Subject: Palletizing robot arm, 500 a year

We build end-of-line packing cells and need a palletizing robot arm, complete with gripper and whatever it stands on. We would take 500 a year. Our aim is 45,000 euros each, without the control cabinet, which we supply.

The arm serves stations all round it. The centre of the tool must reach 2.5 m from the turning axis, with the goods' top faces anywhere from 0.9 to 2.7 m above the floor. The flange must carry 185 kg, gripper included, because some customers will hang their own heavier tools on it. It needs the ISO 9409-1 pattern with M12 threads on a 160 mm circle. A half turn with full load at 2.5 m should take no more than 2.5 s, and repeat within 1 mm.

The gripper you supply handles closed cartons and sheet packs up to 20 kg per pick. They stand close together, so only their tops can be touched. It also handles empty 1,219 x 1,016 mm pallets up to 25 kg. Everything stays level throughout. If power or air fails, the arm must stay where it is and keep its load.

On the floor we can give you a square of 1.4 m. The slab takes 2.6 t for everything you supply. Our fitters must be able to lift the robot away for overhaul with an ordinary fork truck.

The halls are dry but full of cardboard dust, and run two shifts. There is 400 V three-phase and air at 6 bar. How you make it, and with whom, is up to you.

# The design

**Off the floor, or on a stand**

The working heights decide this first. I put the shoulder 720 mm above the robot's mounting face, with arms of 1,220 and 1,300 mm. Bolted to the floor, the wrist pivot rises to 720 + 1,220 + 1,300 × sin 10° = 2,166 mm. Flange and gripper hang 406 mm below it, so the cups reach only 1.76 m, where 2.7 m is asked. Longer arms would load the three main drives more. A stand 1,675 mm high solves it: at 2.5 m radius the cups now work from 0.66 to 3.29 m. The price is that no pallet can be set on the floor, because the cups stop 0.48 m above it.

The stand has four legs of 150 × 150 × 10 tube, 750 mm over all. Its floor plate, 1,220 mm square, is turned 45° to them. Its corners then stick out past the stand's faces, where twelve M20 anchors can be reached.

**Keeping goods level without motors at the wrist**

Goods only need lifting, moving and turning about the vertical, so four axes are enough. A serial arm would make the shoulder drive carry the payload at its full distance: 185 × 9.81 × 2.75 = 5.0 kN m, before any link weighs in.

With parallel links, the third motor sits at the shoulder too. It turns a 570 mm crank, and a rear link passes that motion to the forearm's tail. When the lower arm swings, the forearm moves without turning, so J2 carries the payload on 1.22 m only: 2.2 kN m.

The rear link is bowed. With the arm nearly straight, the line through its pins passes 138 mm from the shoulder axis, and a straight link would run into the lower arm's hub. The bow leaves about 20 mm.

Two more rods hold an elbow plate and the wrist at a fixed attitude. A rod pivot straight behind the shoulder would pass a dead point with the lower arm level. At 485 mm behind and 260 mm above, the rear rod keeps a lever of 168 mm at one end of travel and 172 mm at the other. The front rod never has less than 169 mm.

**Four drives against their loads**

Each continuous rating is the lesser of the reducer's own and motor torque × ratio × 0.9.

- **J2:** payload, forearm, wrist, rods and half the lower arm come to about 505 kg on 1.22 m, or 6.05 kN m. The motor gives 40 × 170 × 0.9 = 6.12 kN m continuously at standstill; the axis peaks at 17 kN m.
- **J3:** payload and wrist ask (185 + 55) × 9.81 × 1.3 = 3.1 kN m, while crank and rear link roughly balance the forearm. The rating is 4.9 kN m.
- **J1:** this axis only accelerates. The loaded arm carries about 10 kJ at 140°/s and full reach, which means 3,350 kg m². A peak of 9.8 kN m brings it to speed in 0.84 s, and a half turn takes 2.1 s.
- **J4:** a 185 kg load of pallet size has 39 kg m². The peak of 1.2 kN m brings it to 305°/s in 0.17 s.

The waist reducer's bearing sees an estimated 13 kN m of static tilt at full reach and is rated for 25. What fast swings and lifts add must still be summed.

J2 has only some 70 N m to spare, and 6 kg more at the wrist would use it up. Elbow plate and wrist housing are therefore cast aluminium; iron would weigh 2.6 times as much.

**Castings, bars and tubes for 500 a year**

The price aim rules out arms milled from solid, and 500 a year pays for patterns. Base, turret, both arms, crank, link and rods are sand-cast ductile iron. Cores leave the arms walls of mostly 8 to 14 mm, which also serves the weight limit. Each casting is then machined only on its seats and holes.

Pins and shafts are turned from tempered 42CrMo4 and ground. The stand is sawn tube and cut plate, welded, with its top faced afterwards. Most covers are folded 3 mm sheet. The three large motors are identical. Motors, reducers and their gears, bearings, seals and air parts are bought.

The passive pivots run on eighteen taper roller bearings. Ground spacers and chosen shims preload them, because play there would show at the tool.

**Holding cartons and pallets**

Side clamps are out, since only the tops are free. Forty suction cups of 42 N hold 1,680 N. At full speed and 2.5 m, a 20 kg carton is pulled inward at 14.9 m/s², with 7.3 m/s² across that from J1's ramp, or 16.6 together. It needs 196 N for its weight and 20 × 16.6 / 0.5 = 664 N against sliding, so the margin is just under 2 with every cup covered. Twenty-one cups are the least that hold it, with tilting left out, and that is no margin for a swung load. The controller must slow each carton until its covered cups hold twice what it needs; at half speed and a quarter of the ramp, 2 × (196 + 166) N takes eighteen. On fewer than ten, a 20 kg carton lacks 2 × 196 N even at rest and must not be picked. The ejector must also keep up the cups' vacuum while the open ones leak through their flow limiters; that is still to be worked out.

Slatted pallets leak, so two pairs of hooks swing under their end boards. Shut, they leave about 5 mm at each end of a 1,219 mm pallet and reach 55 mm under it. Each air cylinder holds its pair shut with about 81 N m, against an estimated 50 in a fast swing.

**Stopping a runaway turn**

A fixed stop would cost part of the full turn. Instead a dog under the turret pushes a swinging lever against one of two lugs on the base, 2° past each half turn.

The dog is a 60 mm bar of S355, meant to fold. Its root yields fully at 60³ / 6 × 335 = 12.1 kN m. With the push 100 mm below the root and 318 mm from the waist axis, that is 38 kN m about the axis, or 9.4 kJ over 14°, before the steel hardens. It is then replaced. A runaway motor is held only by its own peak of 115 N m, which gives 115 × 45 × 95 / 31 × 0.9 = 14.3 kN m at the waist. Over 0.244 rad that adds up to 3.5 kJ to the arm's 10, so 60 mm is too thin, and the stop can't yet be relied on. A 70 mm dog would take 14.4 kJ by the same sum at 325 MPa. That is only 7% to spare, so one must first be folded in a press. It would meet the lever 5 / 318 rad = 0.9° sooner, still 1.1° past the half turn. But it pushes with 186 kN, half as much again, so its seat, the lever, the lugs and the waist reducer's bearing must be worked out together with it. All this is at 140°/s. A runaway motor's 4,000 rpm would make it 174°/s, and over 15 kJ from the arm alone, so the buyer's cabinet must cut in at 140°/s, or the dog be thicker still.

**Cables from base to gripper**

Waist and wrist reducers are hollow. At the waist, 1,560 mm of cable hangs loose and passes up through an 80 mm tube, so each cable twists by itself, about 260° per metre on the 0.7 m along the axis. The lines for wrist and gripper then follow the rear rod under a cover, pass the elbow shaft's 54 mm bore and run inside the forearm. A rotary union takes air and signals across J4.

**Fitting and servicing**

The turret is lowered on to the base and held by sixteen M16 screws from above. The unit is then forked on to two dowels and held by eight M20 screws. Crank and lower arm go between the turret's cheeks with their reducers, and the motor plates close them in. Forearm, links, wrist, gripper and harness follow.

Four fork pockets on the base lift the robot off again. A hand hole in the stand's top reaches the waist reducer's lower screws. Eleven nipples grease the pivots, and relief valves let the old grease out.

**Check against the brief**

- **Payload 185 kg:** to be tested. J2 is the tightest: by estimated masses, only about 1% of its continuous torque is left with the lower arm level. Its load must be weighed and its heating over a full cycle calculated; if they ask more, it needs a stronger motor.
- **Reach and heights:** met, 2.8 m at 0.9 m and more than that at 2.7 m.
- **All round:** met, ±180°.
- **Half turn in 2.5 s:** 2.1 s by calculation at full reach; to be tested. A 20 kg carton on eighteen cups misses it, at 4.2 s.
- **Repeat within 1 mm:** to be tested.
- **Flange pattern:** met, eleven M12 and a dowel on 160 mm.
- **Level goods:** met by the rods, each as long as its arm.
- **Cartons 20 kg, pallets 25 kg:** to be tested on real goods. By calculation, with tilting left out, a pallet holds at full speed, but a 20 kg carton has nearly double the hold it needs only on all forty cups. On fewer it must travel slower: on eighteen, a half turn takes 2 × 2.1 = 4.2 s, and on fewer than ten it can't be picked. The buyer must name the smallest 20 kg carton, for which the cups may have to stand closer, and say if sheet packs are bound: from a loose one only the top sheet lifts. At full speed this gripper is no 185 kg gripper.
- **Power or air failure:** missed for cartons if the air fails. Every motor has a spring brake, and check valves hold the hook cylinders and the vacuum. The hook valve has only one coil, so it must be ordered to shut the hooks without current; the other way round, a power failure would open them under a pallet. Whether the brakes hold the full load, and how long the vacuum lasts, is to be tested. J2's brake must be ordered for over 6,050 / 170 = 36 N m. Cardboard leaks, so the suction valve stays open without current, and the ejector goes on drawing if only the power fails. If the air fails, an air tank behind a check valve must keep it drawing until the carton is taken off; the tank's size follows from the ejector's air use and the longest wait. If the ejector uses 100 litres of free air a minute, a 50 litre tank loses 2 bar in that minute, so whether a tank can outlast the wait must still be checked.
- **Floor 1.4 m square:** met, 1.22 m. The anchors' pull on the slab in a fast swing has yet to be calculated.
- **Mass 2.6 t:** not shown. Adding up all pieces gives nearer 2,400 kg, over the budget of 2,260, and what is still missing comes on top. The sum must be redone with it; to be weighed.
- **Fork truck:** four pockets take the forks, 1.76 m above the floor; the balance on them is to be calculated, then tested.
- **400 V and 6 bar:** met by motors, ejector and cylinders made for them.
- **Dust and two shifts:** every pivot of the arm has lip seals, but the hooks' bushes have none, and no filter guards the ejector: one must be added. Reducer and bearing life must be calculated; life to be tested.
- **45,000 euros:** not costed; quotes must be added up before release. Castings, sawn tube and shared motors serve it.

Weak spots remain. The polyurethane buffers on J2 and J3 are not sized for a run into them at full speed. Shock absorbers worked out for the loaded arm at 140°/s must replace them, which may cost some travel. Heavy bosses on crank, lower arm and forearm may hide small shrinkage voids, so the first castings are to be radiographed there.

Thicker dog, shock absorbers, air tank and dust filter have still to be brought into the model that follows. It can't be released for building without all four, nor before the dog's seat, the lever, the lugs and the waist bearing are worked out. The carton speeds for each number of covered cups, with tilting worked in, go to the buyer with the robot, and are set in the controller before the first carton is swung.

design.py (build123d, millimetres) builds the pieces and their assembly, and ends with product, the parts list, where each made piece names the folder of its shop programs. Its other words: bodies: what moves as one, the first standing still; joins: how the copies of a body hold; joints: a tree, each at 0 in the pose drawn; stops: copies that meet at the end of a range; loops: pins that close a linkage; couples: gears, screws, belts and cables; followers: pushed along until they touch; order: each copy with the way it comes from, and how far; show: about six seconds of the product at work; stands: false if it is held, hung or bolted down; mounted: what a wall, door or bench holds; pushed: stays until it is moved on; yearly: how many are made in a year; spec: the ratings, loads, sizes and flows of such a product; drives: what moves each axis; tools: tool points with their payload; unit: two parts of one bought reducer or screw; harnesses: wires and cables with their ends, holds and runs, cut to length; tolerances: datums, sizes and fits that matter, by piece. Part 1 of 5:

FILE: design.py
"""Four-axis parallel-link palletizing robot, 185 kg, on a welded riser, with a suction gripper.

Every link is drawn about its own first pivot: x to the rear, z up, y across from the waist axis (left is negative).
"""
import math
from contextlib import contextmanager
from functools import cache, partial
from typing import NamedTuple

from build123d import *


# ---- Skeleton and pose
SHOULDER_AHEAD, SHOULDER_UP = 390, 720  # from the waist axis, and from the mounting face
LOWER_ARM, FOREARM, CRANK = 1220, 1300, 570
REAR_LEVER, FRONT_LEVER = (485, 260), (-500, 260)  # x, z of the rod pins from the pivots that they level
TOOL_AHEAD, TOOL_DOWN = 250, 160
BASE_TURN, ARM_LEAN, FOREARM_RISE, TOOL_TURN = 53, -8.5, 7, 10
ARM_Y, FOREARM_Y, FRONT_ROD_Y, REAR_ROD_Y = 22, -45, -230, -308  # middle planes, and partings of the castings

# ---- Shop standards
DRAFT, LEAD_IN, PRESS, CORED = 1.2, 0.8, 0.08, 12  # a bore is cored so much under its diameter
GROUND_PLAY, PILOT_PLAY = 0.02, 0.04  # of ground journals, and of small pilots
SPIGOT_PLAY, MILLED_PLAY = 0.08, 0.16  # from 100 across: of spigots that centre a motor, tube or tool, and in other milled seats
PITCH = {4: 0.7, 5: 0.8, 6: 1, 8: 1.25, 10: 1.5, 12: 1.75, 16: 2, 20: 2.5}
CLEARANCE = {4: 4.5, 5: 5.5, 6: 6.6, 8: 9, 10: 11, 12: 13.5, 16: 17.5, 20: 22}
HEAD = {4: 7, 5: 8.5, 6: 10, 8: 13, 10: 16, 12: 18, 16: 24, 20: 30}  # ISO 4762
THREAD, RUN_OUT = {5: 12, 6: 14, 8: 20, 10: 23, 12: 27, 16: 30, 20: 30}, 2  # depth of a blind thread; its hole is so many pitches deeper
GREASE_PORT, DRAIN_THREAD = ((18, 3), (8, 23)), (8, 10)  # spot face and threads: diameter, depth
NIPPLE_THREAD, ZERO_MARK = (6, 9), (4, 3)  # diameter, depth: for the linkage's grease nipples, and of the dimples by which the axes are zeroed
LARGE_DOWEL = (16, 40)  # ISO 2338
KEY_SIZE = {4: 3, 5: 4, 6: 5, 8: 6, 10: 8, 12: 10, 16: 14, 20: 17}
SHEET, BEND = 3, 3  # covers: thickness and inner bend radius
EDGE_BREAK, PLASMA_CHAMFER = 0.3, 1.5  # on cut edges that a hand meets; only the larger, on the riser's plates, is drawn


class Ring(NamedTuple):
    """Screws of one size on a pitch circle."""
    size: int
    circle: float
    angles: tuple


def evenly(count, first=0):
    return tuple(first + 360 * k / count for k in range(count))


class Bearing(NamedTuple):
    """ISO 355 taper roller bearing, whose cone is as wide as the whole, and the lip seal beside it."""
    number: int
    bore: int
    outer: int
    width: int
    grams: int
    seal_bore: int
    seal_outer: int
    seal_width: int
    seal_gap: int  # between bearing and seal

    @property
    def seal(self):
        return self.seal_bore, self.seal_outer, self.seal_width


ROD_BEARING = Bearing(32007, 35, 62, 18, 220, 45, 62, 8, 1)
LINK_BEARING = Bearing(32010, 50, 80, 20, 370, 60, 80, 8, 1)
WRIST_BEARING = Bearing(32916, 80, 110, 20, 540, 80, 100, 10, 5)
ELBOW_BEARING = Bearing(32920, 100, 140, 25, 1150, 100, 125, 12, 22)
PLATE_BEARING = ELBOW_BEARING._replace(seal_bore=115, seal_outer=140, seal_gap=3)
COLLAR_BEARING = ELBOW_BEARING._replace(seal_bore=110, seal_outer=130, seal_width=8, seal_gap=5)
RING_FIT = 0.05  # the seat of a bearing's outer ring is so much under its size: ISO P7
CARRIER_PILOT, MOTOR_PILOT = 4, 6  # depths of the recesses that centre them
RIB, SHIM, PRELOAD = 8, 1, 0.03  # width of the snap ring between an eye's two cups; spacers are ground, and shims chosen, to give the preload
SNAP_RING, SNAP_GROOVE = (4, 8), (8.2, 0.6)  # the ring's height over the bore, and its gap; width and depth of its groove
LONG_LEAD, SHORT_LEAD = (2.5, 5), (1.5, 2.6)  # height and length of the cones that lead a shaft into its lip seal, from 80 across and below
OUTLET_GAP = 5  # of the room beside each pivot's seal, from which its relief valve lets the old grease out


class Motor(NamedTuple):
    square: int
    flange: int
    length: int  # of the black body; the red cap follows
    cap: int
    pilot: float
    screws: Ring
    shaft: int
    shaft_length: int
    end_thread: int
    key: tuple  # DIN 6885: width, height, length, depth in the shaft


MAIN_MOTOR = Motor(174, 20, 255, 55, 114.3, Ring(12, 200, evenly(4, 45)), 35, 79, 10, (10, 8, 45, 5))
WRIST_MOTOR = Motor(130, 12, 150, 36, 110, Ring(8, 145, evenly(4, 45)), 24, 48, 6, (8, 7, 28, 4))
MOTOR_COLLAR, BACKLASH = 14, 0.03  # shaft shoulder below the flange; per gear, in modules
CORD, GROOVE = 3, (4, 2.4)  # O-rings, and the width and depth of their grooves
GREASE_RING, EJECTOR_RING = 12, 24  # bores of the grooves round a grease way and the vacuum port


class Reducer(NamedTuple):
    """Two-stage cycloidal reducer; heights are from the carrier's face."""
    outer: int
    flange: tuple
    pilot: int
    pilot_length: int
    length: int
    case_screws: Ring
    carrier: int
    carrier_plate: int
    carrier_screws: Ring
    ring: int  # circle of the pins
    bore: int
    sun: int
    spur_width: int
    face_ring: int  # bore of the O-ring groove in the carrier's face
    grease_circle: int = 0


WAIST_REDUCER = Reducer(500, (73, 145), 424, 20, 153, Ring(16, 468, evenly(30)), 380, 36, Ring(16, 320, evenly(18)), 380, 100, 140, 16, 104)
WAIST_THREAD = 35  # depth of the threads in its case
HEEL_SCREW = 84  # direction of the one that holds down the right cheek's heel, beside the waist motor
# From above, wherever the turret's foot is open; each has 105 kN of preload
TURRET_SCREWS = WAIST_REDUCER.case_screws._replace(angles=(*range(-48, 25, 12), HEEL_SCREW, *range(144, 229, 12)))
ARM_REDUCER = Reducer(395, (8, 35), 340, 20, 150, Ring(12, 370, evenly(24)), 300, 32, Ring(16, 268, evenly(20, 9)), 290, 64, 40, 18, 234, 268)
CRANK_REDUCER = Reducer(335, (8, 33), 280, 18, 100, Ring(12, 310, evenly(20)), 244, 28,
                        Ring(12, 216, tuple(side + a for side in evenly(4) for a in (-22, -11, 11, 22))), 236, 64, 40, 12, 179, 216)
WRIST_REDUCER = Reducer(222, (8, 62), 180, 8, 70, Ring(8, 204, tuple(a for a in evenly(12) if a != 90)), 144, 18, Ring(8, 126, evenly(12, 15)),
    152, 44, 66, 10, 59)
CASE_FLUTES = Ring(24, WRIST_REDUCER.outer + 18, evenly(12, 15))  # in its rim, between the screws
RATIO, RING_PINS, THROW = {"J1": 45, "J2": 170, "J3": 170, "J4": 32.5}, 40, 1.5

# ---- Riser
FLOOR_PLATE, FLOOR_CLIP, FLOOR_THICK, FLOOR_HOLE = 1220, 760, 30, 440
ANCHORS, JACK = ((650, 0), (525, 220), (525, -220)), (620, 110)  # at each of the four corners
RISER, LEG, LEG_LENGTH = 750, (150, 150, 10), 1612  # tubes: width, height, wall
SILL, BRACE, HEADER, BAR = (100, 250, 10), (100, 100, 5), (100, 50, 5), 25
BRACE_SLOPE, BRACE_HEIGHTS, BAR_HEIGHT = 42, (552, 1147), 1447
TOP_PLATE, TOP_CLIP, TOP_THICK = 800, 45, 33
HAND_HOLE, RISER_COVER = 380, 430  # in the top plate: through it a key reaches the screws of J1's carrier
RISER_COVER_SCREWS = [(x, y) for x in (-203, 0, 203) for y in (-203, 0, 203) if x or y]
VENT, LEG_VENT, TAP_RELIEF = 8, 850, 24  # the holes in the headers, under the top plate's threads
SPAN = RISER - 2 * LEG[0]
POST_LENGTH = LEG_LENGTH - HEADER[1] - BAR_HEIGHT - BAR / 2
MOUNT_Z = FLOOR_THICK + LEG_LENGTH + TOP_THICK

# ---- Base, from the mounting face
BASE, BASE_NOSE, BASE_FLAT, BASE_WALL = 610, 330, 95, 18
FOOT_THICK, FOOT_TOP, DECK, SKIRT_TOP, SKIRT = 54, 57, (160, 195), 262, (436, 470)
BOX_END, BOX_WIDTH, BOX_NECK, BOX_TOP, BOX_FLOOR, DECK_HOLE = 480, 380, 244, 215, 12, 190
BASE_BOLTS = [(sx * x, sy * y) for x, y in ((282, 150), (150, 282)) for sx in (1, -1) for sy in (1, -1)]
BASE_DOWELS = ((112, -280), (112, 280))
BASE_GRIP, NOSE_SLOT = 42, (25, 70)
FORK_BOLTS, FORK_PAD, FORK_PAD_AT = ((283, 250), (247, 250)), (66, 90), (265, 245)
FORK_TUBE, FORK_LENGTH, FORK_Y, FORK_X, FORK_PLATE, FORK_HEEL = (200, 100, 6), 130, 372, (235, 455), 25, (228, 196)
SIDE_COVER, SIDE_COVER_Z, COVER_GASKET, COVER_SQUEEZE = (160, 140), 95, 2, 0.4
SIDE_COVER_SCREWS = [(x, y) for x in (-68, 68) for y in (-58, 58)]
STOPPER_AT, STOPPER_PAD, STOPPER_SWING, STOPPER_BOSS = (440, 0, 218), 54, 34, (60, 41)  # J1's swinging stop
STOP_LEVER, STOP_HUB, STOP_HEAD = (175, 50, 40), 72, (110, 134)  # length, width, thickness; the head's flanks begin and end so far from the pivot
STOP_BUSH, STOP_SPIGOT = (40, 55, 62), 12  # journal, collar, height; it stands so deep in the base
STOP_LUG, STOP_LUG_SIZE, LUG_STOCK = (50, 102), (170, 38), 4  # the lugs back the lever between these distances from its pivot; their reach and height
DECK_BLOCK, DECK_BLOCK_AT = (64, 54), (0, 252, 235)
PANEL, PANEL_Z, PANEL_THICK = (360, 180), 110, 6
PANEL_SCREWS = [(x, y) for x in (-168, 0, 168) for y in (-79, 79)]
POWER_SOCKET, SIGNAL_SOCKET, BATTERY_BOX, AIR_INLET, EARTH_SCREW = (-115, 5), (-45, 5), (90, 5), (15, -25), (15, 20)
BASE_EARTH = (420, 100)  # x, z in the connector box's right wall
SOCKET_CUTOUT, SOCKET_SCREWS = (35, 82), [(x, y) for x in (-16, 16) for y in (-51.5, 51.5)]  # heavy-duty connector, size 16B
BATTERY_CUTOUT, BATTERY_SCREWS = (81, 81), 98

# ---- Turret, from the shoulder axis
TURRET_FOOT = DECK[1] + WAIST_REDUCER.flange[1] - SHOULDER_UP
DISC, DISC_THICK, DISC_STEP, DISC_GRIP = 560, 26, 48, 32
DOG, DOG_RADIUS, DOG_SEAT, DOG_PAD, DOG_SCREW = (60, 208), 318, 90, (110, 150, 102), 12  # the pin that meets J1's stop, and its boss on the foot
CHEEK_IN, LEFT_SEAT, RIGHT_SEAT, LEFT_FACE, RIGHT_FACE, CARRIER_Y = 205, -250, 266, -270, 290, 203
LEFT_CHEEK, RIGHT_CHEEK, LEFT_BORE, RIGHT_BORE = 380, 470, 262, 320
CHEEK_PARTING, CHEEK_COVE, HORN_ROOT = 225, 32, 40  # the radii from the cheeks into the floor and into the rear stop's horn
LEFT_PLATE_SCREWS, RIGHT_PLATE_SCREWS = Ring(12, 330, evenly(12, 15)), Ring(12, 424, evenly(12, 15))
GEARBOX_PAD, POST_PAD, CLAMP_PAD, WAIST_ROOMS = 176, 24, 52, (380, 88, 112)  # the rooms round reducer, cable tube and pinion
BRACKET_Y = -252  # seats of the rear rod's pins
WAIST_GEARS, WRIST_GEARS = (3, 31, 95), (1.5, 45, 95)  # module, teeth of pinion and centre gear
WAIST_MOTOR_BEARING, WAIST_MOTOR_SEAT, GEARBOX_ROOF, GEARBOX_TOP = 56, 145, 91, 108  # direction from the rear; heights above the turret's foot
WAIST_GEAR_Z, WRIST_GEAR_Z = (44, 68), (32, 46)  # above the reducer's flange
CAST_GAP, GEAR_GAP, END_FLOAT = 5, 6, 0.5  # from a gear to a cored wall and to its upper bearing, and that bearing's room in its seat
WAIST_SUN_BEARING, WRIST_SUN_BEARING = (110, 140, 16), (50, 65, 7)  # 61822 and 61810
WAIST_TUBE_SEAL, WRIST_TUBE_SEAL = (90, 110, 12), (40, 52, 7)
WAIST_GEAR_SCREWS, WRIST_GEAR_SCREWS = Ring(8, 142, evenly(6)), Ring(5, 70, evenly(6))
WAIST_TUBE_SCREWS, ENTRY_SCREWS, ENTRY_THICK = Ring(6, 124, evenly(4, 45)), Ring(6, 156, evenly(3, 116)), 12
STOP_ANGLE, STOP_RADIUS, BUFFER_STUD, BUFFER = 163, 258, 10, (46, 21)  # front stop of the lower arm; buffer diameter and height
BUFFER_PAD = (72, 150)  # under the two front buffers
REAR_STOP, CRANK_STOP = (21.5, 272, 110), 12  # angle, radius and y of the lower arm's rear buffer; J3 at the crank's
LUG_STOP, LUG_BLOCK = (-127, 200, -103), (50, 165, 14)  # J3, radius and y of the buffer for the crank's lug; its block's width, depth and root radius
BUFFER_GIVE = 5  # that buffer and the rear one give so far; then the lugs land on anvils, before a rod can meet the elbow plate
BUFFER_ROOM, REAR_BLOCK, REAR_ANVIL = 29, 56, 30  # from a buffer's middle to its anvil; the rear stop's square, and its anvil's width
DUCT_Y, DUCT_POSTS = -324, ((472, -140), (472, -250), (150, -285))

# ---- Lower arm and crank
ARM_HUB, ARM_HUB_Y, ARM_WALL, ARM_PAD = 400, -62, 10, 166
ARM_FRONT_WALL, ARM_FORK_ROOT = 14, 22  # the wall with the three openings, and the radius from the fork's floor into its cheeks
ARM_FORK, ARM_FORK_BOSSES, ARM_FORK_FACES, ARM_FORK_FLOOR = (-150, 60), (-147, 60), (-204, 160), 1055
ARM_FORK_BEVEL, ARM_HUB_FLAT = (110, 55), 190  # room for the folded forearm and for the rear link, while the elbow's buffers give
ARM_FRONT_WINDOWS, ARM_REAR_WINDOWS, ARM_WINDOW = (320, 540, 760), (465, 665), (125, 80)
ARM_BUFFER_TIPS = ((-200, -2, 925), (-200, -85, 925), (58, -35, 845), (76, -35, 950))  # two at the front, two at the back
CRANK_HUB, CRANK_HUB_Y = 340, -70
CRANK_LUG, CRANK_LUG_Y = (-8, 224), -160  # x of its face, and z of its tip; its left side

# ---- Forearm
FOREARM_WALL, ELBOW_SEAT, WRIST_SEAT, STUB_POCKET, STUB_THREAD = 10, 98, 69, 13, 18  # seats from the middle plane
FOREARM_WINDOWS, FOREARM_WINDOW, FOREARM_SLOPE = ((-465, 145), (-750, 80), (-1035, 15)), (88, 50), 12
USER_PAD = (44, 16, 96)  # for the user's equipment; half of it stands out of the upper wall
USER_PADS = [Pos(x, 0, z) * Rot(0, -slope, 0) for x, z, slope in ((-1215, 65, 0), (-650, 182, 14), (-120, 277, 0), (90, 277, 0))]
HATCH, HATCH_Z, HATCH_SCREWS = (196, 146), 177, [(x, z) for x in (-86, 86) for z in (-61, 61)]
ELBOW_SCREWS, WRIST_SCREWS = Ring(10, 78, evenly(8, 22.5)), Ring(10, 52, evenly(6))
ELBOW_CAP_SCREWS, WRIST_CAP_SCREWS, ELBOW_CAP, WRIST_CAP = Ring(5, 152, evenly(6)), Ring(5, 128, evenly(6)), 11, 8
ELBOW_BORE, ELBOW_PAD, NOSE_PAD, ELBOW_CHEEK, NOSE_GAP = 54, 150, 104, 42, 28
BARREL, BARREL_WALL = 130, 12  # cast across the forearm, from one elbow shaft's seat to the other's
BARREL_MOUTH, MOUTH_ANGLE = 78, 40  # where the harness leaves it: width, and direction from the rear, upward


class Clevis(NamedTuple):
    """A flanged pin through a fork; distances are from the middle of the eye."""
    bearing: Bearing
    gap: int
    left: int
    right: int
    flange: tuple
    screws: Ring
    end_thread: int


LINK_CLEVIS = Clevis(LINK_BEARING, 38, 75, 65, (108, 12), Ring(8, 86, evenly(8)), 12)
ROD_CLEVIS = Clevis(ROD_BEARING, 35, 56, 54, (88, 6), Ring(6, 68, evenly(6)), 10)
LINK_EYE, ROD_EYE, ROD_BOSS, ROD_BOSS_LENGTH = 68, 62, 82, 74
ROD_PIN_FLANGE, ROD_PIN_PAD, ROD_PIN_PILOT, ROD_PIN_SCREWS = (100, 12), 104, 36, Ring(6, 82, evenly(8))
LINK_THICK, LINK_PAD, LINK_END, LINK_BOW = 60, 100, 57, (72, 195)
ROD_WIDTH, ROD_THICK = 50, 38
COVER_SPAN, COVER_Y, COVER_LIP, COVER_SCREWS = (330, 890), -378, 46, (380, 610, 840)  # along the rear rod
CHUTE_TILT, CHUTE_LENGTH, CHUTE_SCREWS = 20, 190, (215, 255, 295)
CHUTE_TIES = [(x, y) for x in (65, 89, 113) for y in (-13, 13)]  # holes for cable ties

# ---- Elbow plate and hood
PLATE_FACES, PLATE_RIB_Y, PLATE_PAD, PLATE_HUB = (-295, -207), -251, 170, 128
PLATE_GAP_END = -250  # x that its fork's floor points to, level with the hub: the front rod clears it with the crank's lug on the anvil
HOOD_RISE, HOOD_WIDTH, HOOD_HEIGHT, HOOD_SPAN, HOOD_PLATE = 42, 122, 156, (-15, 165), 232
HOOD_SLOPE, HOOD_CHEEK, HOOD_SLOT, HOOD_SCREWS = 68, 110, 70, Ring(6, 204, (50, 130, 230, 310))
SLEEVE_CLAMP, CABLE_CLAMP, SADDLE_CLAMP = (36, 46, 32, 23), (17, 40, 30, 27), (17, 40, 30, 35)  # bore, width, screw spacing, height of the bore
BASE_CLAMP, TRUNK_CLAMP, BRANCH_CLAMP = (30, 62, 50, 60), (30, 62, 50, 26), (22, 52, 40, 30)

# ---- Wrist, from the wrist pivot
WRIST_FOOT, WRIST_TOP, WRIST_FORK, LEVER_Y, LEVER_THICK = -78, -4, (73, 164), -169, 42
WRIST_PAD, WRIST_DRUM, WRIST_TOP_PAD, WRIST_ROOMS = 144, 234, (92, 66), (166, 36, 84)
UNION, UNION_STEM, UNION_SCREWS = (56, 64), (33, 18), Ring(5, 72, evenly(2))  # rotary union on J4: diameter and length of body and stem
FLANGE, FLANGE_THICK, FLANGE_PILOT, FLANGE_SCREWS, FLANGE_DOWEL = 200, 20, 100, Ring(12, 160, evenly(6, 30)), 12  # ISO 9409-1-160-11-M12
FLANGE_THREADS = FLANGE_SCREWS._replace(angles=evenly(12)[1:])  # the gripper takes every other one

# ---- Gripper, from the tool flange
ADAPTER_THICK, BRIDGE = 60, (500, 240, 20)
SUCTION_PLATE, SUCTION_Z, CHANNEL = (500, 1180, 20), -210, (16, 8)
CUP_COLUMNS, CUP_ROWS = (-186, -62, 62, 186), (-535, *range(-329, 330, 94), 535)
CUP_THREAD = (9.73, 0.907)  # G1/8
PLATE_WINDOWS, PLATE_WINDOW = [(x, y) for x in (-115, 115) for y in (-432, 432)], (160, 60)
LID_THICK, RAIL_THICK, CORD_LINE = 4, 12, (13, 12)  # the lid's sealing cord: its distance from the channels' middles, and its inner bends
LID_SCREWS = [(x, way * y) for x in (-165, -55, 55, 165) for y in (0, 94, 188, 282, 376, 490, 570) for way in (1, -1)[:1 + (y > 0)]
    if abs(x) > 55 or way * y not in (188, 282)]  # between the channels; the ejector's screws take the place of four
RAIL_SCREWS, BRIDGE_SCREWS = (-480, -282, -94, 94, 282, 480), (-90, 0, 90)
HOOK_PIVOT, HOOK_SHAFT, HOOK_THICK, HOOK_BUSH = (590, -120), 20, 15, 26
HOOK_DROP, HOOK_SHANK, HOOK_TOE, HOOK_SWING = 162, 25, 35, 65  # when shut: the toe's face below the pivot, the shank outside it, the tip inside it
HOOK_SQUARE, HOOK_SCREW, HOOK_WASHER = 16, 8, 2  # across the flats at the shaft's ends
SQUARE_PLAY, SQUARE_LENGTH = 0.08, HOOK_THICK - 0.5  # of the ground squares; they end within the hooks, so that the screws clamp these
HOOK_LEVER, LEVER_EYES, CROSS_PIN = 79, (42, 32), (6, 40)  # it stands upright when the hooks are shut; ISO 8752 pin
# ISO 15552 cylinder, size 50, from its rear pivot
CYLINDER_BORE, STROKE, PISTON_ROD, CYLINDER_SQUARE, CYLINDER_CAP = 50, 80, 20, 65, 33
CYLINDER_BODY, CYLINDER_LENGTH, CYLINDER_ACROSS = (27, 213), 322, 205  # length: to the fork's pin, drawn in
FOOT_PIN, FORK_PIN = (12, 32, 60), (16, 16, 32)  # diameter, and the inner and outer width of the fork that it crosses
HOSE_CLIP, CLIP_EYE = (6, 15, 1.2), (14, 5.6)  # bore, width, tab; x, z of its eye
CLIP_SCREWS = {(-165, 0): 0, (-55, 0): 180}  # the screws of the lid that hold a hose clip, and how it is turned
CYLINDER_FOOT, FOOT_SCREWS = (45, 12, 9), [(x, z) for x in (-33, -3) for z in (-25, 25)]  # height of its pivot, of its base, and under the screws' heads


# ======================================================================= Places, outlines and features
UP = (Align.CENTER, Align.CENTER, Align.MIN)
FLIP = Rot(180, 0, 0)


def polar(radius, angle):
    return radius * math.cos(math.radians(angle)), radius * math.sin(math.radians(angle))


def left(y, x=0, z=0):
    """A place on a cross axis that faces left."""
    return Pos(x, y, z) * Rot(90, 0, 0)


def right(y, x=0, z=0):
    return Pos(x, y, z) * Rot(-90, 0, 0)


def facing(origin, way):
    return Location(Plane(origin, z_dir=way))


def lift(z):
    return Pos(0, 0, z)


def around(ring, place=Location()):
    return [place * Pos(*polar(ring.circle / 2, a)) for a in ring.angles]


class Round(NamedTuple):
    """A circle that an outline wraps: on its left if the radius is positive."""
    x: float
    y: float
    radius: float


def outline(*items):
    """A face within straights and arcs, anticlockwise through corners (x, y, radius) and round each Round."""
    wraps = [i.radius if isinstance(i, Round) else 0 for i in items]
    centres, ways = [Vector(i[0], i[1]) for i in items], []
    for k in range(len(items)):
        step = centres[k] - centres[k - 1]
        ways.append(step.normalized().rotate(Axis.Z, -math.degrees(math.asin((wraps[k] - wraps[k - 1]) / step.length))))
    turns = []
    for item, centre, wrap, way_in, way_out in zip(items, centres, wraps, ways, ways[1:] + ways[:1]):
        if wrap:
            turns.append([centre + way.rotate(Axis.Z, -90) * wrap for way in (way_in, way_out)])
        else:
            back = (item[2] if len(item) > 2 else 0) * math.tan(math.radians(way_in.get_angle(way_out)) / 2)
            turns.append([centre - way_in * back, centre + way_out * back])
    edges = []
    for k, (start, end) in enumerate(turns):
        assert (start - turns[k - 1][1]).dot(ways[k]) > 0, f"no straight before {items[k]}"
        edges.append(Edge.make_line(turns[k - 1][1], start))
        if (end - start).length > 1e-6:
            edges.append(Edge.make_tangent_arc(start, ways[k], end))
    return Face(Wire(edges))


def oblong(x0, x1, y0, y1, radius=0):
    return outline((x0, y0, radius), (x1, y0, radius), (x1, y1, radius), (x0, y1, radius))


def centred(length, width, radius=0):
    return oblong(-length / 2, length / 2, -width / 2, width / 2, radius)


def prism(shape, z0, z1, edge=0, taper=0):
    """An outline drawn out from z0 to z1, with draft, and its far edge rounded."""
    with BuildPart() as body:
        with BuildSketch(Plane.XY.offset(z0)):
            add(shape)
        extrude(amount=abs(z1 - z0), taper=taper)
        if edge:
            fillet(body.faces().sort_by(Axis.Z)[-1].edges(), edge)
    return body.part if z1 > z0 else body.part.mirror(Plane.XY.offset(z0))


def slab(side, y0, y1, parting, edge=0):
    """A side outline (x, z) between two cross positions, drafted both ways from the parting."""
    with BuildPart() as body:
        for y in (y0, y1):
            if y != parting:
                add(left(0) * prism(side, -parting, -y, edge, DRAFT))
    return body.part


def recess(side, face_y, floor_y, edge=5):
    """A cast pocket in a side face."""
    return left(0) * prism(side, -face_y, -floor_y, edge, 6)


def sculpt(side, plan, parting, edge, along="x"):
    """A link's body: what lies within its drafted side outline (x, z) and its plan (length, y), with the long edges rounded."""
    across = plan.bounding_box()
    view = Plane.XY if along == "x" else Plane((0, 0, 0), (0, 0, 1), (-1, 0, 0))
    with BuildPart() as body:
        add(slab(side, across.min.Y - 1, across.max.Y + 1, parting))
        with BuildSketch(view):
            add(plan)
        extrude(amount=FOREARM, both=True, mode=Mode.INTERSECT)
        flanks = [e for f in body.faces() if abs(f.normal_at().Y) > 0.3 for e in f.edges()]
        fillet([e for e in flanks if sum(e.is_same(other) for other in flanks) == 1], edge)
    return body.part


def drum(diameter, z0, z1, edge=0, stock=0):
    """A drafted round boss that grows from z0 and has its diameter at z1; stock lengthens it for machining."""
    height, slope = abs(z1 - z0), math.tan(math.radians(DRAFT))
    with BuildPart() as body:
        with Locations(lift(z0) * (FLIP if z1 < z0 else Location())):
            Cone(diameter / 2 + height * slope, diameter / 2 - stock * slope, height + stock, align=UP)
        if edge:
            fillet(body.faces().sort_by(Axis.Z)[-1 if z1 > z0 else 0].edges(), edge)
    return body.part


def boss(diameter, y0, y1, at=(0, 0), edge=0, stock=0):
    """The same on a cross axis."""
    return right(0, *at) * drum(diameter, y0, y1, edge, stock)


def half_section(*points):
    """Half the section of a round piece, through (radius, z) or (radius, z, chamfer); a chamfer may be (height, length)."""
    corners = []
    for before, point, after in zip(points[-1:] + points[:-1], points, points[1:] + points[:1]):
        here, corner = Vector(point[:2]), point[2] if len(point) > 2 else 0
        height, length = corner if isinstance(corner, tuple) else (corner, corner)
        corners += [here + (Vector(p[:2]) - here).normalized() * (length if p[0] == point[0] else height) for p in (before, after)] if corner else [here]
    return Face(Wire.make_polygon([c for k, c in enumerate(corners) if (c - corners[k - 1]).length > 1e-6]))


def turned(*points):
    with BuildPart() as body:
        with BuildSketch(Plane.XZ):
            add(half_section(*points))
        revolve(axis=Axis.Z)
    return body.part


def tube(bore, outer, z0, z1):
    return turned((bore / 2, z0), (outer / 2, z0), (outer / 2, z1), (bore / 2, z1))


def bored(*steps, lead=LEAD_IN):
    """A bore below z = 0, in steps of (diameter, depth), with a lead-in."""
    points, top = [(0, 0), (steps[0][0] / 2 + lead, 0)], lead
    for diameter, depth in steps:
        points += [(diameter / 2, -top), (diameter / 2, -depth)]
        top = depth
    return turned(*points, (0, -top))


@cache
def tapped(size, depth=None):
    """A thread below z = 0, and its drilled hole."""
    depth = depth or THREAD[size]
    return bored((size, depth), (size - PITCH[size], depth + RUN_OUT * PITCH[size]), lead=0)


@cache
def drilled(diameter, depth):
    return tube(0, diameter, -depth, 0)


def pointed(diameter, depth):
    """A blind hole with the drill's point."""
    return turned((0, 0), (diameter / 2, 0), (diameter / 2, -depth), (0, -depth - 0.3 * diameter))


@cache
def counterbored(size, sunk, depth):
    """For a cap screw whose head bears on z = 0."""
    return turned((0, sunk), (HEAD[size] / 2 + 1, sunk), (HEAD[size] / 2 + 1, 0), (CLEARANCE[size] / 2, 0), (CLEARANCE[size] / 2, -depth), (0, -depth))


def nipple_way(length):
    size, depth = NIPPLE_THREAD
    return bored((size, depth), (size - PITCH[size], length), lead=0)


def on_rim(radius, angle, y, at=(0, 0)):
    """A place on the round of a boss on a cross axis, facing out; the angle is from the rear, upward."""
    x, z = polar(1, angle)
    return facing((at[0] + radius * x, y, at[1] + radius * z), (x, 0, z))


def cut(tool, *places):
    """Takes a tool's shape out of the piece being built, at each place."""
    add([place * tool for place in places] or tool, mode=Mode.SUBTRACT)


# ======================================================================= Castings
# Each has a form (its outside, with stock on the seats if asked), a core (its rooms, with their prints), and its machining.
def octagon(inset, radius):
    half, nose, flat = BASE / 2 - inset, BASE_NOSE - inset, BASE_FLAT - 0.4 * inset
    return outline(*[(x, y, radius) for x, y in ((half, -flat), (half, flat), (flat, half), (-flat, half), (-nose, flat + half - nose),
        (-nose, nose - half - flat), (-flat, -half), (flat, -half))])


def connector_box(inset, radius):
    """Its neck leaves room for the rear holding-down screws."""
    half = [(BASE / 2 - 110, BOX_NECK / 2 - inset), (BASE / 2 + 6 + inset, BOX_NECK / 2 - inset), (BASE / 2 + 6 + inset, BOX_WIDTH / 2 - inset),
        (BOX_END - 4 - inset, BOX_WIDTH / 2 - inset)]
    return outline(*[(x, -y, radius) for x, y in half], *[(x, y, radius) for x, y in reversed(half)])


PANEL_PLACE = Location(Plane((BOX_END, 0, PANEL_Z), (0, 1, 0), (1, 0, 0)))
SIDE_PLACE = Location(Plane((0, BASE / 2 + 1, SIDE_COVER_Z), (-1, 0, 0), (0, 1, 0)))
BASE_COVERS = ((PANEL_PLACE, PANEL, PANEL_SCREWS), (SIDE_PLACE, SIDE_COVER, SIDE_COVER_SCREWS))
EARTH_PLACE = Pos(BASE_EARTH[0], BOX_WIDTH / 2) * Rot(DRAFT, 0, 0) * right(0, 0, BASE_EARTH[1])
EARTH_WALL = (BASE_WALL - BOX_FLOOR * math.tan(math.radians(DRAFT))) * math.cos(math.radians(DRAFT))
BASE_MARK = facing((-SKIRT[1] / 2 - 0.5, 0, SKIRT_TOP - 8), (-1, 0, 0))
CORNERS = [(sx, sy) for sx in (-1, 1) for sy in (-1, 1)]
FORK_PADS = [Pos(sx * FORK_PAD_AT[0], sy * FORK_PAD_AT[1], FOOT_TOP) for sx, sy in CORNERS]
STOPPER = Pos(STOPPER_AT)
LUG_FACES = [STOPPER * Rot(0, 0, -way * STOPPER_SWING) * Pos(0, way * STOP_LEVER[1] / 2, -2) for way in (-1, 1)]  # where the lever's sides come to lie


def stop_lug(way):
    """A rib across the box's roof, falling toward its side wall."""
    reach, height = STOP_LUG_SIZE
    near, far = (Vector(-along, STOP_LEVER[1] / 2 - LUG_STOCK).rotate(Axis.Z, -STOPPER_SWING) for along in STOP_LUG)
    with BuildPart() as lug:
        add(prism(outline((near.X, near.Y, 4), (near.X, reach, 8), (far.X, reach, 8), (far.X, far.Y, 4)), -8, height, 0, DRAFT))
        split(bisect_by=Plane((0, far.Y + 15, height), z_dir=(0, -height, far.Y + 15 - reach)))
    return STOPPER * (lug.part if way > 0 else lug.part.mirror(Plane.XZ))


def cover_window(cover):
    return centred(cover[0] - 52, cover[1] - 48, 14)


def base_form(stock=0):
    half = BASE / 2
    with BuildPart() as base:
        add(prism(oblong(-half, half, -half, half, 20), 0, FOOT_THICK, 5, DRAFT))  # feet
        add(prism(octagon(6, 40), 0, DECK[1] - 5, 10, DRAFT))
        add(prism(connector_box(0, 12), 0, BOX_TOP, 5, DRAFT))
        add(drum(SKIRT[1], DECK[0], SKIRT_TOP, 3))
        cut(drum(SKIRT[0], SKIRT_TOP + 1, DECK[1] + CARRIER_PILOT, 3))
        add([place * prism(centred(*FORK_PAD, 10), -15, stock, 0, DRAFT) for place in FORK_PADS])
        add([STOPPER * drum(STOPPER_PAD, -10, 0, stock=stock), stop_lug(-1), stop_lug(1)])
        add(Pos(DECK_BLOCK_AT) * prism(centred(*DECK_BLOCK, 6), -55, 0, 3, DRAFT))
        for place, (width, height), _ in BASE_COVERS:
            add(place * prism(oblong(-width / 2, width / 2, -place.position.Z, height / 2), -20, 0))
        if stock:
            extrude(base.faces().sort_by(Axis.Z)[0], amount=stock)
    return base.part


def base_core(stock=0):
    with BuildPart() as core:
        add(prism(octagon(6 + BASE_WALL, 25), -stock - 1, DECK[0] - 2, 10, DRAFT))
        add(prism(connector_box(BASE_WALL, 16), BOX_FLOOR, DECK[0] - 12, 10, DRAFT))
        add([place * prism(cover_window(cover), -60, 50) for place, cover, _ in BASE_COVERS])
        for start, width in ((BASE / 2 + 30, BOX_WIDTH), (SKIRT[1] / 2 + 8, BOX_NECK)):
            add(prism(oblong(start, BOX_END - 28, 22 - width / 2, width / 2 - 22, 16), DECK[0] - 40, BOX_TOP - BASE_WALL, 10, DRAFT))
        add(drum(DECK_HOLE, DECK[0] - 10, DECK[1] + 40))
        with PolarLocations(0, 4):  # reliefs under the feet
            add(prism(oblong(196, 290, 196, 290, 12), -stock - 1, 12, 4, DRAFT))
        add(prism(oblong(-BASE_NOSE - 30, 16 - BASE_NOSE, -NOSE_SLOT[0] / 2, NOSE_SLOT[0] / 2, 6), -stock - 1, NOSE_SLOT[1], 3, DRAFT))
        cut(drum(STOPPER_BOSS[0], 0, -STOPPER_BOSS[1], 4), STOPPER)
    return core.part


def make_base():
    screws = WAIST_REDUCER.carrier_screws
    with BuildPart() as base:
        add(base_form())
        cut(base_core())
        cut(bored((WAIST_REDUCER.carrier + MILLED_PLAY, CARRIER_PILOT)), lift(DECK[1] + CARRIER_PILOT))
        cut(counterbored(screws.size, 3, 40), *around(screws, lift(DECK[0]) * FLIP))
        cut(counterbored(20, 30, 45), *[Pos(x, y, BASE_GRIP) for x, y in BASE_BOLTS])
        cut(tapped(16), *[Pos(sx * x, sy * y, FOOT_TOP) for x, y in FORK_BOLTS for sx, sy in CORNERS])
        cut(drilled(LARGE_DOWEL[0], LARGE_DOWEL[1] / 2 + 2), *[Pos(at) * FLIP for at in BASE_DOWELS])
        cut(bored((STOP_BUSH[0], STOP_SPIGOT), (20, STOPPER_BOSS[1])), STOPPER)
        for face, across in zip(LUG_FACES, ((0, LUG_STOCK + 1), (-LUG_STOCK - 1, 0))):
            cut(face * prism(oblong(-STOP_LUG[1] - 10, 5 - STOP_LUG[0], *across), 0, STOP_LEVER[2] + 5))
        cut(tapped(6), *[place * Pos(at) for place, _, holes in BASE_COVERS for at in holes])
        cut(drilled(6, BASE_WALL), EARTH_PLACE)
        cut(pointed(*ZERO_MARK), BASE_MARK)
    return base.part


def centre_distance(gears):
    return gears[0] * (gears[1] + gears[2]) / 2


WAIST = Pos(SHOULDER_AHEAD, 0, TURRET_FOOT)
WAIST_MOTOR = WAIST * Rot(0, 0, WAIST_MOTOR_BEARING) * Pos(centre_distance(WAIST_GEARS), 0, WAIST_MOTOR_SEAT)
WAIST_GREASE, WAIST_VENT = WAIST * Pos(*polar(125, -20), GEARBOX_ROOF - 2), WAIST_MOTOR * facing((80, 0, -70), (1, 0, 0))
VENT_WALL = 80 - WAIST_ROOMS[2] / 2
DOG_PLACE, DOG_BOSS_TOP = WAIST * Pos(-DOG_RADIUS, 0) * FLIP, WAIST * Pos(-DOG_RADIUS, 0, DOG_PAD[2])
CHEEK_CLAMP, LUG_CLAMP = right(RIGHT_SEAT, 215, -250), right(RIGHT_SEAT - 2, 342, -60) * Rot(0, 0, 90)
ROOF_CLAMP = WAIST * Pos(-128, 0, GEARBOX_ROOF + 4) * Rot(0, 0, -90)
CHEEK_MARKS = [on_rim(cheek / 2 + 6, 180, way * (CHEEK_IN + 8)) for cheek, way in ((LEFT_CHEEK, -1), (RIGHT_CHEEK, 1))]
CHEEK_PAD = on_rim(RIGHT_CHEEK / 2 + 6, 196, CHEEK_IN + 30)
PIN, CRANK_PARTING = (CRANK, 0), -80


def crank_side():
    return outline(Round(0, 0, 160), (430, -122, 300), Round(*PIN, 60), (470, 45, 60), (370, -12, 120), (200, 5, 100))


def edge_seat(side, parting, x, y, z):
    """On a link's drafted edge, square below a point."""
    foot = side.outer_wire().distance_to_with_closest_points(Vector(x, z))[1]
    out, slope = Vector(x - foot.X, 0, z - foot.Y).normalized(), math.tan(math.radians(DRAFT))
    return facing(Vector(foot.X, y, foot.Y) - out * (parting - y) * slope, out - Vector(0, slope, 0))


FRONT_BUFFERS = [Rot(0, -STOP_ANGLE, 0) * Pos(0, y, STOP_RADIUS) * Rot(0, 90, 0) for y in (12, 85)]
REAR_BUFFER = Rot(0, -REAR_STOP[0], 0) * Pos(*REAR_STOP[1:], -BUFFER[1])
CRANK_BUFFER = Rot(0, CRANK_STOP, 0) * edge_seat(crank_side(), CRANK_PARTING, 375, -105, -150) * lift(BUFFER[1]) * FLIP
LUG_BUFFER = Rot(0, LUG_STOP[0], 0) * Pos(CRANK_LUG[0] - BUFFER[1], LUG_STOP[2], LUG_STOP[1]) * Rot(0, 90, 0)
TURRET_BUFFERS = [*FRONT_BUFFERS, REAR_BUFFER, CRANK_BUFFER, LUG_BUFFER]


def cheek_cove(floor, wall, way, radius=CHEEK_COVE):
    """The fillet between the turret's floor and one of its cheeks; it runs out at the cheek's rim."""
    start, face, parting = way * (CHEEK_IN - radius - 5), way * CHEEK_IN, way * CHEEK_PARTING
    back = left(0) * prism(centred(2 * DISC, 2 * DISC), -face, -parting)
    with BuildPart() as cove:
        add([left(0) * prism(floor, 0, -face), back])
        fillet(cove.faces().filter_by(Axis.Y).sort_by(Axis.Y)[1].inner_wires()[0].edges(), radius)
        add(slab(wall, start, parting, parting), mode=Mode.INTERSECT)
        cut(back)
    return cove.part


def lug_stop(wall):
    """A block on the floor's nose, with its anvil between the buffer and the left cheek."""
    (angle, radius, y), (width, depth, root), seat = LUG_STOP, LUG_BLOCK, CRANK_LUG[0] - BUFFER[1]
    block, anvil = (Rot(0, 0, -angle) * oblong(seat - depth, top, radius - width / 2, radius + width / 2, corner)
        for top, corner in ((seat, 2), (CRANK_LUG[0] - BUFFER_GIVE, 8)))
    with BuildPart() as stop:
        add([left(y + BUFFER_ROOM) * prism(block, 0, 2 * BUFFER_ROOM), left(0) * prism(anvil, BUFFER_ROOM - y, CHEEK_IN + 10)])
        add(cheek_cove(anvil, wall, -1, root))
    return stop.part


def turret_form(stock=0):
    left_wall = outline(Round(0, 0, LEFT_CHEEK / 2 + 6), (-95, -290, 100), (140, -378, 60), (528, -378, 6), (506, -40, 300),
        Round(*REAR_LEVER, 62), (385, 180, 40))
    window = outline((178, -300, 25), (432, -300, 25), (432, 0, 50), (320, 78, 110), (212, 15, 50), (200, -120, 100))
    right_wall = outline(Round(0, 0, RIGHT_CHEEK / 2 + 6), (-95, -300, 120), (140, -378, 60), (400, -378, 6), (305, -215, 60), (305, 108, 12),
        Round(*polar(RIGHT_CHEEK / 2 + 7 + HORN_ROOT, 30), -HORN_ROOT))
    floor = outline((*polar(215, 93 + STOP_ANGLE), 16), (*polar(320, 93 + STOP_ANGLE), 10), (140, -378, 60), (200, -378), (200, -340), (140, -340, 36),
        (-30, -287, 36), (0, -215, 16))
    half = MAIN_MOTOR.square / 2 + 3
    with BuildPart() as turret:
        add([slab(left_wall, LEFT_SEAT + 4, -CHEEK_PARTING, -CHEEK_PARTING, 5), slab(left_wall, -CHEEK_PARTING, -CHEEK_IN, -CHEEK_PARTING)])
        cut(left(0) * prism(window, CHEEK_IN - 1, -LEFT_SEAT))
        for pocket in (outline((150, 168, 8), (212, 62, 8), (232, 74, 6), (232, 166, 8)),
                       outline((250, 165, 8), (250, 84, 8), (325, 98, 60), (450, 12, 20), (492, 12, 8), (518, 190, 8), (425, 204, 8), (396, 162, 30)),
                       outline((-112, -192, 8), (-74, -276, 60), (125, -352, 8), (125, -192, 8), (0, -222, 200)),
                       outline((420, -326, 6), (510, -326, 8), (502, -203, 8), (448, -203, 8), (448, -300, 25))):
            cut(recess(pocket, LEFT_SEAT + 3, LEFT_SEAT + 16, 4))
        add(slab(right_wall, CHEEK_IN, RIGHT_SEAT - 4, CHEEK_PARTING))
        cut(recess(outline((142, -345, 8), (352, -345, 8), (318, -288, 8), (108, -288, 8)), RIGHT_SEAT - 3, RIGHT_SEAT - 18, 4))
        add(Pos((FRONT_BUFFERS[0].position - FRONT_BUFFERS[1].position) / 2) * FRONT_BUFFERS[1] * prism(centred(*BUFFER_PAD, 6), -28, 0, 3))
        add(CHEEK_PAD * prism(centred(30, 30, 4), -6, 3, 1.5))
        with Locations(REAR_BUFFER):  # rear stop of the lower arm, and its anvil
            add(prism(oblong(-REAR_BLOCK / 2, REAR_BLOCK / 2, -26, CHEEK_IN + 10 - REAR_STOP[2], 8), 0, -REAR_BLOCK, 6))
            add(prism(oblong(-REAR_BLOCK / 2, REAR_BLOCK / 2, BUFFER_ROOM, BUFFER_ROOM + REAR_ANVIL, 4), 0, BUFFER[1] - BUFFER_GIVE, 2))
        add(CRANK_BUFFER * drum(BUFFER[0] + 4, -75, 0, 2))
        add([prism(outline((230, -CHEEK_IN - 10), (480, -CHEEK_IN - 10), (455, 24 - CHEEK_IN, 12), (280, 24 - CHEEK_IN, 12)), z, z + 14) for z in (80, 162)])  # ribs
        add(Plane.YZ.location * prism(outline((-CHEEK_IN - 5, -345), (45 - CHEEK_IN, -345), (-CHEEK_IN - 5, -140)), 476, 508))  # buttress
        add([LUG_CLAMP * prism(oblong(-24, 24, -36, 60, 10), 0, -18, 4), ROOF_CLAMP * prism(centred(36, 56, 8), -8, 0)])
        add(DOG_BOSS_TOP * prism(centred(*DOG_PAD[:2], 30), -DOG_PAD[2] - stock, 0, 8))
        add(left(0) * prism(floor, -CHEEK_IN - 10, CHEEK_IN + 16))
        add([cheek_cove(floor, left_wall, -1), cheek_cove(floor, right_wall, 1)])
        add(lug_stop(left_wall))
        add(boss(LEFT_CHEEK, LEFT_SEAT + 10, LEFT_SEAT, stock=stock))
        add(boss(RIGHT_CHEEK, RIGHT_SEAT - 10, RIGHT_SEAT, stock=stock))
        add(boss(ROD_PIN_PAD, LEFT_SEAT + 10, BRACKET_Y, REAR_LEVER, stock=stock))
        add([boss(POST_PAD, LEFT_SEAT + 18, LEFT_SEAT - 1, at, stock=stock) for at in DUCT_POSTS])
        add(CHEEK_CLAMP * drum(CLAMP_PAD, -10, 0, stock=stock))
        with Locations(WAIST):  # foot and gear case
            add(turned((0, -stock), (DISC / 2, -stock), (DISC / 2, DISC_THICK, 3), (260, DISC_THICK, 3), (254, DISC_STEP, 4), (168, DISC_STEP, 16),
                (168, GEARBOX_ROOF, 8), (GEARBOX_PAD / 2, GEARBOX_ROOF), (GEARBOX_PAD / 2, GEARBOX_TOP + stock), (0, GEARBOX_TOP + stock)))
        with Locations(WAIST_MOTOR):
            add([drum(150, 10 - WAIST_MOTOR_SEAT, -10), prism(oblong(-half, half, -half, half, 20), -38, stock)])
            add(turned((0, 20 - WAIST_MOTOR_SEAT), (89, 20 - WAIST_MOTOR_SEAT), (75, 62 - WAIST_MOTOR_SEAT), (0, 62 - WAIST_MOTOR_SEAT)))  # flared foot
        add(WAIST_VENT * drum(28, -14, 0, 2))
        cut(turret_rooms(stock))
    return turret.part


def turret_rooms(stock):
    roof, floor, pinion_room = WAIST_GEAR_Z[1] + CAST_GAP, WAIST_PINION_Z[0] - CAST_GAP, WAIST_ROOMS[2] / 2
    with BuildPart() as rooms:
        with Locations(WAIST):
            add([turned((0, -stock - 1), (WAIST_ROOMS[0] / 2, -stock - 1), (WAIST_ROOMS[0] / 2, 32, 3), (152, 32), (152, roof, 2), (0, roof)),
                tube(0, WAIST_ROOMS[1], 40, GEARBOX_TOP + 10)])
        with Locations(WAIST_MOTOR):  # its neck is the stock of the motor's pilot
            add([turned((0, floor), (pinion_room, floor, 3), (pinion_room, 1 - MOTOR_PILOT), (0, 1 - MOTOR_PILOT)), tube(0, WAIST_ROOMS[2] - 10, -10, 10)])
        add([side(0) * tube(0, bore - CORED, CHEEK_IN - 1, RIGHT_FACE) for side, bore in ((left, LEFT_BORE), (right, RIGHT_BORE))])
        add(DOG_PLACE * tube(0, DOG[0] - CORED, -DOG_SEAT - 2, stock + 1))
    return rooms.part


def rod_pin_seat(place, thick, through=False):
    """Pilot bore and threads for a rod's flanged pin."""
    cut(bored((ROD_PIN_PILOT, thick)), place)
    size = ROD_PIN_SCREWS.size
    cut(bored((size, THREAD[size]), (size - PITCH[size], thick), lead=0) if through else tapped(size), *around(ROD_PIN_SCREWS, place))


def gear_bearing_steps(bearing):
    """From the gear's upper face: a spot face, the seat in which the outer ring slides (ISO H7), and a relief for the inner ring."""
    bore, outer, width = bearing
    floor = GEAR_GAP + width + END_FLOAT
    return (outer + 14, GEAR_GAP), (outer, floor), (round(0.3 * bore + 0.7 * outer), floor + 1)


def seal_steps(seal, start, through, gap=1):
    """A lip seal's seat, and the bore of the shoulder against which it is pressed."""
    bore, outer, width = seal
    return (outer, start + gap + width), ((bore + outer) // 2, through)


def pivot_steps(bearing, depth, through):
    """In one cheek of a fork; the bearing seats of both cheeks are honed in line, in one holding."""
    return (bearing.outer - RING_FIT, depth), *seal_steps(bearing.seal, depth, through, bearing.seal_gap)


def double_seat(place, steps, lead=LEAD_IN):
    """A stepped bore whose second step has a lead-in too."""
    cut(bored(*steps, lead=lead), place)
    cut(bored((steps[1][0], 1)), place * lift(-steps[0][1]))


def pilot_seat(reducer):
    return reducer.pilot + MILLED_PLAY, reducer.pilot_length + 2

def gear_case_bores(foot, reducer, gear_z, bearing, seal, top, motor_place, motor):
    """Seats of a hollow reducer, of its sun sleeve's upper bearing and seal, and of the motor beside them."""
    cut(bored(pilot_seat(reducer)), foot * FLIP)
    double_seat(foot * lift(gear_z[1]) * FLIP, gear_bearing_steps(bearing), lead=0)
    cut(bored(*seal_steps(seal, 0, top - gear_z[1])), foot * lift(top))
    cut(bored((motor.pilot + SPIGOT_PLAY, MOTOR_PILOT)), motor_place)
    cut(tapped(motor.screws.size), *around(motor.screws, motor_place))


def case_threads(reducer, foot):
    return [place * FLIP for place in around(reducer.case_screws, foot)]


def plate_dowels(screws):
    """With the screws, they take the reducer's torque from a motor plate into its cheek. Their holes are reamed through both, screwed together."""
    return Ring(LARGE_DOWEL[0], screws.circle, evenly(3, 30))


def jacking_holes(screws):
    """Three, and a spare pair at front and rear."""
    return Ring(8, screws.circle, (*evenly(3, 90), -5, 5, 175, 185))


def turret_clamp_screws():
    return clamp_screws(SADDLE_CLAMP, CHEEK_CLAMP) + clamp_screws(TRUNK_CLAMP, LUG_CLAMP) + clamp_screws(BRANCH_CLAMP, ROOF_CLAMP)


def make_turret():
    with BuildPart() as turret:
        add(turret_form())
        gear_case_bores(WAIST, WAIST_REDUCER, WAIST_GEAR_Z, WAIST_SUN_BEARING, WAIST_TUBE_SEAL, GEARBOX_TOP, WAIST_MOTOR, MAIN_MOTOR)
        cut(counterbored(TURRET_SCREWS.size, DISC_STEP - DISC_GRIP, DISC_GRIP), *around(TURRET_SCREWS, WAIST * lift(DISC_GRIP)))
        cut(tapped(ENTRY_SCREWS.size), *around(ENTRY_SCREWS, WAIST * lift(GEARBOX_TOP)))
        cut(bored(*GREASE_PORT, lead=0), WAIST_GREASE * lift(GREASE_PORT[0][1]))
        cut(drilled(8, VENT_WALL + 1), WAIST_VENT)
        cut(bored((DOG[0], DOG_SEAT), (CLEARANCE[DOG_SCREW], DOG_PAD[2])), DOG_PLACE)
        for place, bore, screws in ((left(LEFT_SEAT), LEFT_BORE, LEFT_PLATE_SCREWS), (right(RIGHT_SEAT), RIGHT_BORE, RIGHT_PLATE_SCREWS)):
            wall = abs(place.position.Y) - CHEEK_IN
            cut(bored((bore, wall)), place)
            cut(tapped(screws.size), *around(screws, place))
            cut(drilled(LARGE_DOWEL[0], wall), *around(plate_dowels(screws), place))
        rod_pin_seat(left(BRACKET_Y, *REAR_LEVER), -BRACKET_Y - CHEEK_IN)
        cut(tapped(6), *[left(LEFT_SEAT - 1, *at) for at in DUCT_POSTS])
        cut(tapped(5), *turret_clamp_screws())
        cut(tapped(BUFFER_STUD), *TURRET_BUFFERS)
        cut(pointed(*ZERO_MARK), *CHEEK_MARKS)
    return turret.part


def motor_plate_form(outer, bore, flange, length, stock=0):
    """The outer face lies on z = 0, the spigot's end on z = -length."""
    with BuildPart() as plate:
        add([drum(outer - 1, -flange - stock, -PLATE_STEP, 4), drum(outer - 2 * PLATE_RIM, -flange, 0, stock=stock),
            drum(bore + 2 * stock, -flange, -length, stock=stock)])
        add([drum(PLATE_HOLE, z, -flange - stock) for z in (stock + 1, -length)] + [drum(bore - 2 * PLATE_RING, -length - stock - 1, -36, 8)],
            mode=Mode.SUBTRACT)
    return plate.part


LEFT_PLATE = (LEFT_CHEEK, LEFT_BORE, LEFT_SEAT - LEFT_FACE, -CARRIER_Y - LEFT_FACE + CARRIER_PILOT)
RIGHT_PLATE = (RIGHT_CHEEK, RIGHT_BORE, RIGHT_FACE - RIGHT_SEAT, RIGHT_FACE - CARRIER_Y + CARRIER_PILOT)
PLATE_GRIP, PLATE_RIM, PLATE_STEP, PLATE_RING, PLATE_HOLE, GREASE_WAY = 8, 45, 5, 46, 84, 10  # the grip is under the heads of the outer ring of screws


def grease_ports(reducer, place=Location()):
    return around(Ring(8, reducer.grease_circle, evenly(2)), place)


def motor_plate(sizes, screws, reducer):
    outer, bore, flange, length = sizes
    with BuildPart() as plate:
        add(motor_plate_form(*sizes))
        cut(tube(bore - MILLED_PLAY, outer, -length, -flange))
        cut(bored((MAIN_MOTOR.pilot + SPIGOT_PLAY, MOTOR_PILOT)))
        cut(bored((reducer.carrier + SPIGOT_PLAY, CARRIER_PILOT)), lift(-length) * FLIP)
        cut(tapped(MAIN_MOTOR.screws.size), *around(MAIN_MOTOR.screws))
        cut(counterbored(screws.size, flange, PLATE_GRIP), *around(screws, lift(PLATE_GRIP - flange)))
        cut(drilled(CLEARANCE[reducer.carrier_screws.size], length), *around(reducer.carrier_screws))
        for ring in (plate_dowels(screws), jacking_holes(screws)):
            cut(drilled(ring.size, flange), *around(ring))
        cut(tapped(8), *grease_ports(reducer))
        cut(drilled(GREASE_WAY, length - THREAD[8] - 2), *grease_ports(reducer, lift(-length) * FLIP))
    return plate.part


def make_left_motor_plate():
    return motor_plate(LEFT_PLATE, LEFT_PLATE_SCREWS, CRANK_REDUCER)


def make_right_motor_plate():
    return motor_plate(RIGHT_PLATE, RIGHT_PLATE_SCREWS, ARM_REDUCER)


ARM_SEAT, CRANK_SEAT = CARRIER_Y - ARM_REDUCER.flange[1], CRANK_REDUCER.flange[1] - CARRIER_Y
ELBOW = (0, LOWER_ARM)
ELBOW_CAP_PLACE = right(ARM_FORK_FACES[1], *ELBOW)
ARM_BEARING_DEPTH = 41  # of both shoulders in the fork


def lower_arm_side():
    return outline((-181, 0, 30), (60, 0, 30), (60, 200, 150), (26, 350, 300), (24, 780, 300), (76, 1060, 400), Round(*ELBOW, 94), (-181, 950, 350))


ARM_BUFFERS = [edge_seat(lower_arm_side(), ARM_Y, *tip) for tip in ARM_BUFFER_TIPS]
FORK_BEARINGS = (COLLAR_BEARING, ELBOW_BEARING)
ARM_NIPPLES = [(on_rim(90, 90, ARM_FORK_FACES[0] + 18, ELBOW), 21), (on_rim(ARM_PAD / 2 + 0.5, 90, ARM_FORK_FACES[1] - 16, ELBOW), 15)]  # with the length of the way
ARM_OUTLETS = [(on_rim(radius, 90, face - way * (ARM_BEARING_DEPTH + b.seal_gap - OUTLET_GAP / 2), ELBOW), radius + 2 - b.seal_outer / 2)
    for radius, face, way, b in zip((90.5, 92.5), ARM_FORK_FACES, (-1, 1), FORK_BEARINGS)]


def lower_arm_form(stock=0):
    plan = outline((-50, ARM_HUB_Y + 3), (215, ARM_HUB_Y + 3, 200), (335, -75, 200), (800, -75, 90), (985, -200, 90), (1400, -200), (1400, 122), (-50, 122))
    front_lug = outline((*polar(180, 147), 8), (*polar(180, 122), 8), (*polar(292, 137), 10), (*polar(292, 147), 10))
    rear_lug = outline((*polar(180, 66), 8), (*polar(296, 66), 10), (*polar(305, 88), 10), (*polar(180, 90), 8))
    with BuildPart() as arm:
        add(sculpt(lower_arm_side(), plan, ARM_Y, 22, along="z"))
        add([boss(ARM_HUB - 2, ARM_Y, ARM_HUB_Y, edge=12), boss(ARM_HUB - 5, ARM_Y, ARM_SEAT, stock=stock)])
        add([slab(front_lug, -35, 150, ARM_Y, 4), slab(rear_lug, 0, 160, ARM_Y, 4)])
        add([boss(ARM_PAD, ARM_FORK[0] - 10, ARM_FORK_FACES[0], ELBOW, stock=stock), boss(ARM_PAD, ARM_FORK[1] + 10, ARM_FORK_FACES[1], ELBOW, stock=stock)])
        cut(boss(330, ARM_HUB_Y - 1, 4, edge=15))
        cut(slab(oblong(ARM_HUB_FLAT, ARM_HUB_FLAT + 40, -90, 90, 10), ARM_HUB_Y - 1, FOREARM_Y + LINK_THICK / 2 + 10, ARM_HUB_Y - 1, 5))
    return arm.part


def hub_room(diameter, y0, y1):
    return right(0) * turned((0, y0), (diameter / 2, y0, 8), (diameter / 2, y1, 8), (0, y1))
